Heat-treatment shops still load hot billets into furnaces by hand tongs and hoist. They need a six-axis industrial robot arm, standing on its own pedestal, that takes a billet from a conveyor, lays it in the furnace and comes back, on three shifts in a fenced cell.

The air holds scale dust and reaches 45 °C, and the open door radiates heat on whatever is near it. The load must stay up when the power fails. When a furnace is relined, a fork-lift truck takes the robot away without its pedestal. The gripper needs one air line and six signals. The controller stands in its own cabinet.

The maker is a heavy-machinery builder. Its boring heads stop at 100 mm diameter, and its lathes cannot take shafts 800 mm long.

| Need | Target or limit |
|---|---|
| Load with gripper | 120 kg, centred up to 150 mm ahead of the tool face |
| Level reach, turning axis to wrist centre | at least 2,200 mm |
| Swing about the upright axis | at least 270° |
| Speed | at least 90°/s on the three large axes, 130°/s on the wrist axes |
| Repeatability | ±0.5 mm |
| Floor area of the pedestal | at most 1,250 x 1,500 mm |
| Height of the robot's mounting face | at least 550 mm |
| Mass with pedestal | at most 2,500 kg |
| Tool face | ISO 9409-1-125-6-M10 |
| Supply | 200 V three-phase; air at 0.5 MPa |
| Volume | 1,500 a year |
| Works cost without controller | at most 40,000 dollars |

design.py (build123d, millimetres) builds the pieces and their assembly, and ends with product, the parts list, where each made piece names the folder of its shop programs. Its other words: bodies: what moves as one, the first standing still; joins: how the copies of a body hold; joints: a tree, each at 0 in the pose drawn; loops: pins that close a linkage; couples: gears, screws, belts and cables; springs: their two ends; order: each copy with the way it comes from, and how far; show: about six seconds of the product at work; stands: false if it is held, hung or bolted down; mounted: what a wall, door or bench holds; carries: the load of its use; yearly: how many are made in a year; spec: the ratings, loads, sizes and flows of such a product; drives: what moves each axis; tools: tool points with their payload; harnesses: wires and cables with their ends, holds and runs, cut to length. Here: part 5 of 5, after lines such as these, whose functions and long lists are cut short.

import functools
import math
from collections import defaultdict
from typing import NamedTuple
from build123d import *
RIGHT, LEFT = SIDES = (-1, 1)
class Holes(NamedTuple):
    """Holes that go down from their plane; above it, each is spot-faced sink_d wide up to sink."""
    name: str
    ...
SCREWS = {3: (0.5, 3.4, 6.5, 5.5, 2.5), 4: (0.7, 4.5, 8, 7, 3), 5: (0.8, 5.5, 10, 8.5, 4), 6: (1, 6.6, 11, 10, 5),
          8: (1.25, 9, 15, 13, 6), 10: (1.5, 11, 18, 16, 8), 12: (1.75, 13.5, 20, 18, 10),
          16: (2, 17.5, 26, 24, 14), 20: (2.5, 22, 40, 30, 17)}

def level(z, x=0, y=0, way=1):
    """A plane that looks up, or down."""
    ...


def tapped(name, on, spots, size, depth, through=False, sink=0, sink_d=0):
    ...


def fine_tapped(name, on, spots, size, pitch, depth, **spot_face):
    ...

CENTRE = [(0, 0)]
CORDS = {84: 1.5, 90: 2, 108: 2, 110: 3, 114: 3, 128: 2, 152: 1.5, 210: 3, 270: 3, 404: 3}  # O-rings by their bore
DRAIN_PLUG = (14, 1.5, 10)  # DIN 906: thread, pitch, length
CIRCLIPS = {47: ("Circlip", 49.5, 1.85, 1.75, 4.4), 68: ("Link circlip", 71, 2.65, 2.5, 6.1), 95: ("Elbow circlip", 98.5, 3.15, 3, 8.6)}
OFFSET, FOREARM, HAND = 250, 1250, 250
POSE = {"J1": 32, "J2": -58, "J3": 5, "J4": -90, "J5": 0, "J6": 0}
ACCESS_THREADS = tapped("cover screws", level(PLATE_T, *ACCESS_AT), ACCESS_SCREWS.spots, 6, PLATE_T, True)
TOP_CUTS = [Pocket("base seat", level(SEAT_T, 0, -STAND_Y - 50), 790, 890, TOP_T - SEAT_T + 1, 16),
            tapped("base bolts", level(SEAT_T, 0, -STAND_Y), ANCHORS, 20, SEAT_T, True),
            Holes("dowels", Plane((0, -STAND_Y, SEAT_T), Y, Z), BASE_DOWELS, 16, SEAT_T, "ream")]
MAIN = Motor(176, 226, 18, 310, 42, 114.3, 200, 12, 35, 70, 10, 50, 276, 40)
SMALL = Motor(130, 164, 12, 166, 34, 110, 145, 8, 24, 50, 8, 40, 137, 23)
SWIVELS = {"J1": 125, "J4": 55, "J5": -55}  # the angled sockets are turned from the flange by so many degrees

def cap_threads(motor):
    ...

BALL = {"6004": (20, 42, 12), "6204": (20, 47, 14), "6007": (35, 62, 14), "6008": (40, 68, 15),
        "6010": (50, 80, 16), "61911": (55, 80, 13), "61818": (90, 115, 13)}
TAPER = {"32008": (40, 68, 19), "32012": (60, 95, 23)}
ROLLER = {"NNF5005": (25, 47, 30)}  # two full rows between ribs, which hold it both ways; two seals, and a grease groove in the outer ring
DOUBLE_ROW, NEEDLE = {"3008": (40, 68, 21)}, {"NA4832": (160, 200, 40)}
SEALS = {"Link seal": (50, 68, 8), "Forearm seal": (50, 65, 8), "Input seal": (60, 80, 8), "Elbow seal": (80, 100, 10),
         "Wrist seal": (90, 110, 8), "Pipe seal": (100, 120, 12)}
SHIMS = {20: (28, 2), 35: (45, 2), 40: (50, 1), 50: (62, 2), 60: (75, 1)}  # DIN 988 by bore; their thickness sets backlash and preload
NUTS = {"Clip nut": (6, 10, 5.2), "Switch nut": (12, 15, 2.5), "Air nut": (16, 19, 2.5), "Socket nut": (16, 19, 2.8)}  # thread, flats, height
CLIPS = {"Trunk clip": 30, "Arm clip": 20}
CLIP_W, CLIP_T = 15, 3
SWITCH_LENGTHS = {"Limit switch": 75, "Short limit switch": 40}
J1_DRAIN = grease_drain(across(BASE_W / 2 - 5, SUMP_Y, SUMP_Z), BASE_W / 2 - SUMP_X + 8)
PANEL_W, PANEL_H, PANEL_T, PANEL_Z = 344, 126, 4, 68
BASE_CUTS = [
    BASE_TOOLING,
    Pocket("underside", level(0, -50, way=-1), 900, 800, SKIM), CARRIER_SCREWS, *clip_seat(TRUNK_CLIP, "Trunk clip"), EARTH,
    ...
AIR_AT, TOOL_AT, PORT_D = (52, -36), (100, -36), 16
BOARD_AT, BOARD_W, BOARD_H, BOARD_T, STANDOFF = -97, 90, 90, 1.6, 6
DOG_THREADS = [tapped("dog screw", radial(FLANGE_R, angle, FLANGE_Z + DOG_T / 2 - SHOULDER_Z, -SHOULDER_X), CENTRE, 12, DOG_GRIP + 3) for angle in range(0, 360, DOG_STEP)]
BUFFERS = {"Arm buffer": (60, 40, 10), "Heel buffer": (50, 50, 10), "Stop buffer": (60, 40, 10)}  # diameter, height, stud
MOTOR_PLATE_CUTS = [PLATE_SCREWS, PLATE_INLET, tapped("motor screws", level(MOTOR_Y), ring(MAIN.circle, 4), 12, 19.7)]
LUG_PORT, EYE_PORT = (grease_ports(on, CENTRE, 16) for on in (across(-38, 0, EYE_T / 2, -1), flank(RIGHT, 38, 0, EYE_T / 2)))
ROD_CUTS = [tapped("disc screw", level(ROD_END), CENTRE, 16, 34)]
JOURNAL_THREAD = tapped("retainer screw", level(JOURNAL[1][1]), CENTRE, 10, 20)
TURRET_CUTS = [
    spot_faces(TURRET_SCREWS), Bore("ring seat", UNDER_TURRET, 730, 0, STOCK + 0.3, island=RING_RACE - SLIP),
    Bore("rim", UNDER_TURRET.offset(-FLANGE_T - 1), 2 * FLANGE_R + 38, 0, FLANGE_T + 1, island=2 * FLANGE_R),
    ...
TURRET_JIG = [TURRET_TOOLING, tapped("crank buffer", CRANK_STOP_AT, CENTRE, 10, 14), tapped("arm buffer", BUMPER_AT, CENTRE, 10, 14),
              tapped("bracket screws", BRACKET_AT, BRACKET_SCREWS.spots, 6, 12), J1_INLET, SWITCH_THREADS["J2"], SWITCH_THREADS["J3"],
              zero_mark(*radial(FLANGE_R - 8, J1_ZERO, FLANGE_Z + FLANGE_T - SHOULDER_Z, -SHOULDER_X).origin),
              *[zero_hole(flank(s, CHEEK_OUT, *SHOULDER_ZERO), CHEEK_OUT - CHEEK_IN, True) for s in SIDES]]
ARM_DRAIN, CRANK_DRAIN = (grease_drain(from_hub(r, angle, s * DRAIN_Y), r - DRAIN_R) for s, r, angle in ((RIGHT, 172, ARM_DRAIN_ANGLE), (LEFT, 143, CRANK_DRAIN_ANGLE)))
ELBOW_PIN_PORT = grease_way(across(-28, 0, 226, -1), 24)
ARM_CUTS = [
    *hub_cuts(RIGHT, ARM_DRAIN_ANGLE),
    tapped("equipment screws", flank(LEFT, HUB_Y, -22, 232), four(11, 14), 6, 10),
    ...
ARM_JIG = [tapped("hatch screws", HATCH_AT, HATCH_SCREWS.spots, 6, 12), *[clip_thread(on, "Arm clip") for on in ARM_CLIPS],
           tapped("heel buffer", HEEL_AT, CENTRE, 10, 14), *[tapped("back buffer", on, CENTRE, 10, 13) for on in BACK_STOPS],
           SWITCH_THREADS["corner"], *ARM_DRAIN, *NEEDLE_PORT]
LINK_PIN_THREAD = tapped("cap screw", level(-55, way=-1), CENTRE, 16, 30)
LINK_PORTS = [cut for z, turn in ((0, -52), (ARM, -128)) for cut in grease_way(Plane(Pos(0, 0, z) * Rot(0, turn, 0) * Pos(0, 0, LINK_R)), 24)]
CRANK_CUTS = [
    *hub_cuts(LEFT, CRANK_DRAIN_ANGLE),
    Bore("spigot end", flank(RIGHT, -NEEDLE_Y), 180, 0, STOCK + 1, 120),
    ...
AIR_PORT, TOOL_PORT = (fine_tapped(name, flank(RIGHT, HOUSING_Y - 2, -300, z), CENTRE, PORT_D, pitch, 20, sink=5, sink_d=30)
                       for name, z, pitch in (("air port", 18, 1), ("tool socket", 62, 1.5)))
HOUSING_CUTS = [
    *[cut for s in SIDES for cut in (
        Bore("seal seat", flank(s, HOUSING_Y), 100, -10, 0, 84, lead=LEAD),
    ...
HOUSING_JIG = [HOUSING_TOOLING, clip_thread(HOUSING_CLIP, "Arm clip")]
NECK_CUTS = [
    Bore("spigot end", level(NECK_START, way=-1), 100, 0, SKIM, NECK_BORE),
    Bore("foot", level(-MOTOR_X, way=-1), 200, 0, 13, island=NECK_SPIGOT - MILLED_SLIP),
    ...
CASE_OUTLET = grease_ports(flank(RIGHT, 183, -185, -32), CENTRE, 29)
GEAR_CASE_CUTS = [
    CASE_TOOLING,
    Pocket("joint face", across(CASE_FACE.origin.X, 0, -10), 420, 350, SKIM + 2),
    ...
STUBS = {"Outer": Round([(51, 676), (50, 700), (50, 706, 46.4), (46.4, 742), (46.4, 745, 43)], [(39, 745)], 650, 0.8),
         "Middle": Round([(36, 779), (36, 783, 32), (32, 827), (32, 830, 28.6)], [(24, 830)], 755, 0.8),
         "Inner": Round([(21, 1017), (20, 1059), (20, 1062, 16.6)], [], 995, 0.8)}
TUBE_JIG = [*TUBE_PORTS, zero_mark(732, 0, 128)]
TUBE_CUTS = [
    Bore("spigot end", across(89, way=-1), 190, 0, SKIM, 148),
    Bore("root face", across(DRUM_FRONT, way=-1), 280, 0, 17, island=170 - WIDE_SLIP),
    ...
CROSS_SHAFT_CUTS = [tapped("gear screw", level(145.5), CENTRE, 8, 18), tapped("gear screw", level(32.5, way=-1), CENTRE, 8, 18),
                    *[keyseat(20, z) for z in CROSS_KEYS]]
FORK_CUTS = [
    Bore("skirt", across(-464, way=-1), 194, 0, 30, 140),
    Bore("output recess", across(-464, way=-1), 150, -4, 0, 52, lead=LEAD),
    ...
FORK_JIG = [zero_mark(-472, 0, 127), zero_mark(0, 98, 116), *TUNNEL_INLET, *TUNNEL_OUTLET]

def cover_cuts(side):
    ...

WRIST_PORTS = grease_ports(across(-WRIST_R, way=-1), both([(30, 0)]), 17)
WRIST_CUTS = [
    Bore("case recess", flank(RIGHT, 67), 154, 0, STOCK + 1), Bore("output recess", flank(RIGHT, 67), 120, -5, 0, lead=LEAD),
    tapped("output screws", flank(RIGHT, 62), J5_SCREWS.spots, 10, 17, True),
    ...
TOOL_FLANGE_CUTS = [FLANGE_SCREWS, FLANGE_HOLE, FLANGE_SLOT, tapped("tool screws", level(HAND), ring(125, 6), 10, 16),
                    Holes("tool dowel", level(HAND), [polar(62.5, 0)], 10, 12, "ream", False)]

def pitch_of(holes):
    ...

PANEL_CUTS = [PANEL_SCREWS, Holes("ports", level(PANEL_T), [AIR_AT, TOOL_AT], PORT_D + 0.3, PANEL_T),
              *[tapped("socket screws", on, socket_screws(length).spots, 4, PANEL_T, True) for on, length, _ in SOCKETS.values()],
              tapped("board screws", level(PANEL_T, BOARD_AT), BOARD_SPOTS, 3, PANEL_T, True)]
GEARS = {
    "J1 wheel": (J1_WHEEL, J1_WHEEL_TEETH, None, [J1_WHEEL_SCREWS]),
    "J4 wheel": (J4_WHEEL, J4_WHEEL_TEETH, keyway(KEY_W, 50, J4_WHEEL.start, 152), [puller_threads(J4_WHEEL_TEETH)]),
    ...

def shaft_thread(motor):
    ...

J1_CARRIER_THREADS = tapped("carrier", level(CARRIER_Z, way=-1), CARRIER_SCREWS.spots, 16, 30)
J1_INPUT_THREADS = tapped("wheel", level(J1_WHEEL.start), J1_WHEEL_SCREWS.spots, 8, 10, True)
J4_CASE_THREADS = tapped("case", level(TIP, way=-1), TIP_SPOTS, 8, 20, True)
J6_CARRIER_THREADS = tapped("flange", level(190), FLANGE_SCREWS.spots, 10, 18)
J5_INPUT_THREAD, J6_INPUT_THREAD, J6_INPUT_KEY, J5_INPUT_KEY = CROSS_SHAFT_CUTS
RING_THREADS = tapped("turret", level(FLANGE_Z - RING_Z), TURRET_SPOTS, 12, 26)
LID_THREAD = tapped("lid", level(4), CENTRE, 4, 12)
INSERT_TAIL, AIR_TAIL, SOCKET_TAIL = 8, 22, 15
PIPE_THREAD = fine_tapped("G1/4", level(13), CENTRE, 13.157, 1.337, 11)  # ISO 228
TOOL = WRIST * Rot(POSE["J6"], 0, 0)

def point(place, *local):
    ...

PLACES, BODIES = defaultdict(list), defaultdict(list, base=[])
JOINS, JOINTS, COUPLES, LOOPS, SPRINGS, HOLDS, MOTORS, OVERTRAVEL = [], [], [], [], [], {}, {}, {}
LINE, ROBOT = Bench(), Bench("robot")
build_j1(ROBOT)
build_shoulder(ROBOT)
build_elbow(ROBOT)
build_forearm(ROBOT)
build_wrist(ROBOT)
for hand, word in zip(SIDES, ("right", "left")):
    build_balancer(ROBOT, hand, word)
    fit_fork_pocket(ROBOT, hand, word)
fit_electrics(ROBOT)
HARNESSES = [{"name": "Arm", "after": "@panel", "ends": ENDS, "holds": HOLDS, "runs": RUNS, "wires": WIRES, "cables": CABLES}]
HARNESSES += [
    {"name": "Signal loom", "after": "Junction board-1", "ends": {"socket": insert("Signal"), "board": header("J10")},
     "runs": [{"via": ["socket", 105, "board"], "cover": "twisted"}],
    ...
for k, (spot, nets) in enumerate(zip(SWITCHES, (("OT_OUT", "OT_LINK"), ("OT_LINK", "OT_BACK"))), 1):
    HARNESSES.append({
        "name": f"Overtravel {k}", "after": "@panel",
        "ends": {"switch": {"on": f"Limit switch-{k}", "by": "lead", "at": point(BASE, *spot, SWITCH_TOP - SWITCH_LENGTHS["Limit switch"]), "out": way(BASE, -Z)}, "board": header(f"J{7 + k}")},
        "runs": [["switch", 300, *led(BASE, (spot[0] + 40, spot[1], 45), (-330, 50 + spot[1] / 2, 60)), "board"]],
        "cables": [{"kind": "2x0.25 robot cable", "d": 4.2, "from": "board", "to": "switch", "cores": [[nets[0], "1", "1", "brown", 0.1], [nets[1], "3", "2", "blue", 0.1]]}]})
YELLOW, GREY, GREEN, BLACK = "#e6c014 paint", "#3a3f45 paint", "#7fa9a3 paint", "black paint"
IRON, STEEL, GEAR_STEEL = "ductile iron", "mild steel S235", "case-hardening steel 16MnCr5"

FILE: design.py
MADE = [
    (STEEL, BLACK, ["Plinth beam", "Plinth rail", "Fork pocket", "Pocket arm", "Pocket foot"]),
    (STEEL, GREEN, ["Foot plate", "End wall", "Side wall", "Access wall", "Access cover", "Gusset", "Stand lug", "Top plate"]),
    ("cast iron", GREY, ["Base"]),
    (STEEL, GREY, ["Connector panel"]),
    (IRON, YELLOW, ["Turret", "Motor plate", "Lower arm", "Link", "Elbow housing"]),
    ("cast steel", YELLOW, ["Crank"]),
    (IRON, BLACK, ["Wrist housing"]),
    ("aluminium A356", YELLOW, ["Gear case", "Motor neck", "Forearm", "Wrist fork", "Deep cover", "Flat cover"]),
    ("aluminium 6061-T6", YELLOW, ["Nose cap"]),
    ("aluminium 5052-H32", YELLOW, ["Nameplate"]),
    (STEEL, YELLOW, ["Arm hatch", "Cable bracket"]),
    ("structural steel S355", YELLOW, ["Can", "Can head", "Can foot", "Can lug", "Rod eye", "Stop dog"]),
    ("structural steel S355", "blackened steel", ["Spring disc", "Cable pipe", "Stop pin"]),
    ("structural steel S355", "chrome", ["Balancer rod"]),
    ("alloy steel 42CrMo4", "blackened steel", ["Elbow pin", "Link pin", "Link cap", "Balancer pin", "Cross shaft"]),
    ("steel C45", "blackened steel", ["Retainer", "Cartridge", "Idler post"]),
    ("steel C45", "ground steel", [f"{which} {part}" for part in ("shaft", "stub") for which in STUBS]),
    ("steel C45", "nickel", ["Tool flange"]),
    (GEAR_STEEL, "ground steel", list(GEARS)),
    ("spring steel", "blackened steel", ["Balancer spring"]),
    ("rubber NBR", "black rubber", ["Long gasket", "Short gasket", "Panel gasket"]),
    ("FR4", "green plastic", ["Junction board"])]


def threads(*patterns):
    return [{"male": False, "d": holes.d, "pitch": pitch_of(holes), "from": point(holes.on.location, *spot, 0), "to": point(holes.on.location, *spot, -holes.depth)}
            for holes in patterns if isinstance(holes, Holes) and "tap" in holes.kind for spot in holes.spots]


def stud(d, length, pitch=None):
    return [{"male": True, "d": d, "pitch": pitch or SCREWS[d][0], "from": [0, 0, 0], "to": [0, 0, -length]}]


def nut_thread(nut, pitch):
    size, _, height = NUTS[nut]
    return threads(fine_tapped("nut", level(height), CENTRE, size, pitch, height))


def sold(name, material, finish, **parts):
    """The parts of one bought unit, with their grams."""
    return {piece.replace("_", " "): {"bought": name, "material": material, "finish": finish, "grams": grams} for piece, grams in parts.items()}


PIECES = {name: {"folder": name.lower().replace(" ", "_"), "material": material, "finish": finish} for material, finish, names in MADE for name in names}
# Screws that carry load are of class 12.9, and go in with thread locker
SCREW_SIZES = {name: name.split()[1] for name in PLACES if name.startswith("Screw")} | {"Sealing screw": "M6x6", "Earth screw": "M6x12"}
PIECES |= {name: {"bought": f"ISO4762 {size}", "finish": "blackened steel"} for name, size in SCREW_SIZES.items()}
for kind, series in (("sealed deep groove ball", BALL), ("metric tapered roller", TAPER), ("sealed double-row cylindrical roller", ROLLER),
                     ("sealed double-row angular contact ball", DOUBLE_ROW), ("C3 needle roller", NEEDLE)):
    PIECES |= {f"Bearing {code} {part} ring": {"bought": "{} bearing {}, {} x {} x {}".format(kind, code, *sizes), "material": "bearing steel 100Cr6", "finish": "ground steel"}
               for code, sizes in series.items() for part in ("outer", "inner")}
for bore, (name, groove, width, thickness, _) in CIRCLIPS.items():
    PIECES[name] = {"bought": f"bore circlip DIN 472 {bore} x {thickness}, groove {groove} x {width}", "material": "spring steel", "finish": "blackened steel"}
RUBBER = {"material": "rubber NBR", "finish": "black rubber"}
PIECES |= {name: {"bought": "rotary shaft seal {} x {} x {}, type A, nbr".format(*sizes), **RUBBER} for name, sizes in SEALS.items()}
PIECES |= {f"O-ring {bore}": {"bought": f"ORING {bore}x{cord}", **RUBBER} for bore, cord in CORDS.items()}
PIECES |= {name: {"bought": "polyurethane rubber buffer {} x {} M{}, one stud, 95 Shore A".format(*sizes), "threads": stud(sizes[2], 10),
                  "material": "rubber", "finish": "black rubber"} for name, sizes in BUFFERS.items()}
PIECES |= {f"Shim {bore}": {"bought": "shim ring DIN 988 {} x {} x {}".format(bore, *sizes), "material": "spring steel", "finish": "steel"} for bore, sizes in SHIMS.items()}
PIECES |= {name: {"bought": f"cushioned harness clamp {d} x {CLIP_W}", "material": "zinc steel", "finish": "zinc steel", "grams": 20} for name, d in CLIPS.items()}
PIECES |= {
    "V-ring": {"bought": "V-ring seal 260, nbr", **RUBBER},
    "End cap": {"bought": "bore sealing cap 95 x 10, nbr on a steel cup", **RUBBER},
    "Grommet": {"bought": "rubber grommet 50 x 56 x 15", **RUBBER},
    "Rod wiper": {"bought": "metal-cased rod wiper 25 x 33 x 5, nbr", **RUBBER},
    "Guide strip": {"bought": "piston guide band 9.7 x 1.5, bronze-filled, from the roll", "material": "PTFE", "finish": "brown plastic", "flexible": True},
    "Base washer": {"bought": "ISO7089 M20"},
    "Flange washer": {"bought": "ISO7089 M12"},
    "Clip nut": {"bought": "ISO4032 M6"},
    "Dowel": {"bought": "ISO2338 8x20"},
    "Base dowel": {"bought": "ISO2338 16x40"},
    **sold("hardened dowel pin ISO 8734, 10 x 28", "bearing steel 100Cr6", "ground steel", Flange_dowel=17),
    **sold("self-lubricating bronze bush with graphite plugs, 25 x 33 x 40", "bronze", "bronze", Guide_bush=110),
    **sold("large washer ISO 7093 M8, 8.4 x 24 x 2", "steel", "zinc steel", Large_washer=6),
    **sold("bonded seal M16, 16.7 x 24 x 1.5", "steel", "zinc steel", Bonded_seal=2),
    **sold("hexagon socket pipe plug DIN 906 M14x1.5", "steel", "blackened steel", Drain_plug=9),
    **sold("mitre gear, module 5, 16 teeth, case-hardened and lapped with its mate, bore 20 with keyway", GEAR_STEEL, "ground steel", Mitre_gear=610),
    **sold("mitre gear, module 5, 16 teeth, case-hardened and lapped with its mate, journal 40, spline 38 x 0.8", GEAR_STEEL, "ground steel", Hollow_mitre_gear=580),
    **sold("mitre gear, module 5, 16 teeth, case-hardened and lapped with its mate, journal 40, spline 23 x 0.8", GEAR_STEEL, "ground steel", Splined_mitre_gear=750),
    **sold("lock nut M12x1, 15 x 2.5", "brass", "nickel", Switch_nut=2),
    **sold("lock nut M16x1, 19 x 2.5", "brass", "nickel", Air_nut=2),
    **sold("lock nut M16x1.5, 19 x 2.8", "brass", "nickel", Socket_nut=3),
    **sold("push-in bulkhead union for 8 mm hose, G1/4, body M16x1", "brass", "nickel", Air_union=40),
    **sold("panel socket M12 A-coded, 8 pins, 30 V 2 A, body M16x1.5", "brass", "nickel", Tool_socket=20),
    **sold("parallel key DIN 6885 A 6 x 6 x 16", "steel C45", "steel", Key=4),
    **sold("parallel key DIN 6885 A 6 x 6 x 20", "steel C45", "steel", Long_key=5),
    **sold("cone-head lubricator M6, short", "steel", "zinc steel", Grease_nipple=3),
    **sold("hexagon standoff M3 x 6, male and female", "brass", "brass", Standoff=1),
    **sold("inductive limit switch M12x1, two-wire, normally closed, 24 V 0.1 A", "brass", "nickel", Limit_switch=30),
    **sold("inductive limit switch M12x1 x 40, 4 mm range, two-wire, normally closed, 24 V 0.1 A", "brass", "nickel", Short_limit_switch=20),
    **sold("panel battery case 4 x D, 6 V, with 0.5 A resettable fuse", "ABS", YELLOW, Battery_case=120),
    **sold("lid with contacts for battery case 4 x D", "ABS", "black plastic", Battery_lid=50),
    **sold("alkaline cell LR20 (D), 1.5 V", "steel", "steel", D_cell=140),
    **sold("heavy-duty panel socket 24 B with crimp modules, 400 V, 12 pins of 40 A and 24 of 16 A", "aluminium", "grey paint", Power_socket=190, Power_insert=160),
    **sold("heavy-duty panel socket 6 B with crimp insert, 24 pins of 10 A", "aluminium", "grey paint", Signal_socket=110, Signal_insert=50),
    **sold("AC servo motor 200 V 4.5 kW, 30 N m at stall, to 3000 rpm, with 35 N m brake and absolute encoder", "steel", BLACK,
           Main_motor=17500, J1_motor=17500, Main_rotor=8000, Main_brake=3000, Main_encoder=350, Main_motor_cap=150),
    **sold("AC servo motor 200 V 1.5 kW, 8.5 N m at stall, to 3000 rpm, with 12 N m brake and absolute encoder", "steel", BLACK,
           Wrist_motor=5200, J4_motor=5200, J5_motor=5200, Wrist_rotor=2000, Wrist_brake=1400, Wrist_encoder=350, Wrist_motor_cap=100, Black_motor_cap=100),
    **sold("crossed roller slewing bearing 466 x 700 x 45", "bearing steel 100Cr6", "blackened steel", Slewing_inner_ring=28000, Slewing_outer_ring=32000),
    **sold("hollow cycloidal reducer, 45 to 1, 3900 N m, 9800 N m peak", "steel", "steel", J1_reducer_case=36000, J1_reducer_carrier=38000, J1_reducer_input=4000),
    **sold("two-stage cycloidal reducer with main bearings for 7000 N m of tilt (14000 peak), 165 to 1, 3700 N m, 9300 N m peak", "steel", "steel",
           Shoulder_reducer_case=17000, Shoulder_reducer_carrier=25000, Shoulder_reducer_input=2000),
    **sold("hollow cycloidal reducer with crossed roller bearing, 41 to 1, 600 N m, 1500 N m peak", "steel", "steel", J4_reducer_case=7500, J4_reducer_carrier=6000, J4_reducer_input=900),
    **sold("cycloidal reducer with main bearings, 59 to 1, 600 N m, 1500 N m peak", "steel", "steel", J5_reducer_case=3200, J5_reducer_carrier=4400, J5_reducer_input=300),
    **sold("cycloidal reducer with main bearings, 29 to 1, 400 N m, 1000 N m peak", "steel", "steel", J6_reducer_case=3600, J6_reducer_carrier=3900, J6_reducer_input=550)}

for piece, colour in {"Main motor cap": "#c8343c", "Wrist motor cap": "#c8343c", "Black motor cap": "black"}.items():
    PIECES[piece] |= {"material": "PA66", "finish": f"{colour} plastic"}
for piece, finish in {"J4 reducer case": YELLOW, "J6 reducer case": BLACK, "J5 reducer case": BLACK, "Earth screw": "zinc steel",
                      "Main rotor": "steel", "Wrist rotor": "steel", "Main brake": "zinc steel", "Wrist brake": "zinc steel"}.items():
    PIECES[piece]["finish"] = finish
for piece, listed in {
        "Top plate": threads(*TOP_CUTS), "Base": threads(*BASE_CUTS, *J1_DRAIN), "Connector panel": threads(*PANEL_CUTS), "Access wall": threads(ACCESS_THREADS),
        "Link": threads(*LINK_PORTS), "Can lug": threads(LUG_PORT), "Rod eye": threads(EYE_PORT),
        "Turret": threads(*TURRET_CUTS, *TURRET_JIG, *DOG_THREADS), "Motor plate": threads(*MOTOR_PLATE_CUTS),
        "Lower arm": threads(*ARM_CUTS, *ARM_JIG), "Crank": threads(*CRANK_CUTS, *CRANK_DRAIN), "Link pin": threads(LINK_PIN_THREAD),
        "Elbow pin": threads(JOURNAL_THREAD, *ELBOW_PIN_PORT), "Balancer pin": threads(JOURNAL_THREAD), "Balancer rod": threads(*ROD_CUTS),
        "Elbow housing": threads(*HOUSING_CUTS, *HOUSING_JIG), "Gear case": threads(*GEAR_CASE_CUTS, CASE_OUTLET), "Motor neck": threads(*NECK_CUTS),
        "Forearm": threads(*TUBE_CUTS, *TUBE_JIG), "Wrist fork": threads(*FORK_CUTS, *FORK_JIG), "Deep cover": threads(*cover_cuts(RIGHT)),
        "Flat cover": threads(*cover_cuts(LEFT)), "Cross shaft": threads(*CROSS_SHAFT_CUTS), "Wrist housing": threads(*WRIST_CUTS, WRIST_PORTS),
        "Tool flange": threads(*TOOL_FLANGE_CUTS), "Slewing outer ring": threads(RING_THREADS),
        "J1 reducer carrier": threads(J1_CARRIER_THREADS), "J1 reducer input": threads(J1_INPUT_THREADS),
        "J4 reducer case": threads(J4_CASE_THREADS), "J5 reducer input": threads(J5_INPUT_THREAD),
        "J6 reducer carrier": threads(J6_CARRIER_THREADS), "J6 reducer input": threads(J6_INPUT_THREAD),
        "Main rotor": threads(shaft_thread(MAIN)), "Wrist rotor": threads(shaft_thread(SMALL)), "Battery case": threads(LID_THREAD),
        **{f"{size} motor": threads(cap_threads(MAIN if size in ("Main", "J1") else SMALL)) for size in ("Main", "Wrist", *SWIVELS)},
        "Grease nipple": stud(6, 5.5), "Drain plug": stud(DRAIN_PLUG[0], DRAIN_PLUG[2], DRAIN_PLUG[1]),
        **{switch: stud(12, length, 1) for switch, length in SWITCH_LENGTHS.items()},
        **{f"{joint} wheel": threads(*GEARS[f"{joint} wheel"][3]) for joint in ("J4", "J5", "J6")},
        "Air union": stud(PORT_D, AIR_TAIL, AIR_PORT.fine) + threads(PIPE_THREAD), "Tool socket": stud(PORT_D, SOCKET_TAIL, TOOL_PORT.fine),
        "Switch nut": nut_thread("Switch nut", 1), "Air nut": nut_thread("Air nut", AIR_PORT.fine), "Socket nut": nut_thread("Socket nut", TOOL_PORT.fine),
        "Standoff": stud(3, PANEL_T) + threads(tapped("board", level(STANDOFF), CENTRE, 3, STANDOFF - 1))}.items():
    PIECES[piece]["threads"] = listed

# At the joint: rated and peak torque in N m, degrees a second.
# With 120 kg at full stretch and 4.6 kg of grease in the fork, J2 carries 5,300 N m, of which the balancers take 3,800; J3 carries 2,000.
DRIVES = {"J1": (3900, 9000, 100), "J2": (3700, 9000, 109), "J3": (3700, 9000, 100),
          "J4": (580, 1500, 210), "J5": (600, 1500, 148), "J6": (400, 1000, 210)}
# It takes a billet from the conveyor, lays it in the furnace, and comes back.
CYCLE = [({"J1": 85, "J2": 25, "J3": -32, "J4": 0, "J5": -58, "J6": 90}, 1.6), ({"J1": 60, "J2": -25, "J3": 0, "J4": 0, "J5": -60, "J6": 0}, 1.1),
         ({"J1": 5, "J2": -30, "J3": -5, "J4": 90, "J5": 0, "J6": -90}, 1.1), ({"J1": 5, "J2": 35, "J3": -3, "J4": 90, "J5": 20, "J6": -90}, 1.1), (POSE, 1.6)]

product = {
    "name": "Six-axis industrial robot arm, 120 kg, on its pedestal",
    "yearly": 1500,
    "pieces": PIECES,
    "bodies": dict(BODIES),
    "joins": JOINS,
    "joints": JOINTS,
    "loops": LOOPS,
    "couples": COUPLES,
    "springs": SPRINGS,
    "drives": [{"joint": joint, "by": MOTORS[joint][2][:2], "rated": rated, "peak": peak, "speed": speed, "brake": True,
                **({"with": "J4"} if joint in ("J5", "J6") else {})} for joint, (rated, peak, speed) in DRIVES.items()],
    "tools": [{"on": "Tool flange-1", "at": point(TOOL, HAND, 0, 0), "payload_kg": 120}],
    "carries": [{"on": ["Tool flange-1"], "newtons": 1180}],
    "harnesses": HARNESSES,
    "order": LINE.steps,
    "show": [{"move": {joint: angle - POSE[joint] for joint, angle in pose.items()}, "seconds": seconds} for pose, seconds in CYCLE],
    "stands": False,
    "mounted": ["Plinth beam-1", "Plinth beam-2"],  # the pedestal has eight M20 anchors, in a fenced cell
    # 1,550 kg of robot, and an estimated 650 kg of pedestal and fork pockets
    "spec": {"grams": 2200000, "volts": 200, "mates": [["Tool flange-1", "PCD 125"]]},
}
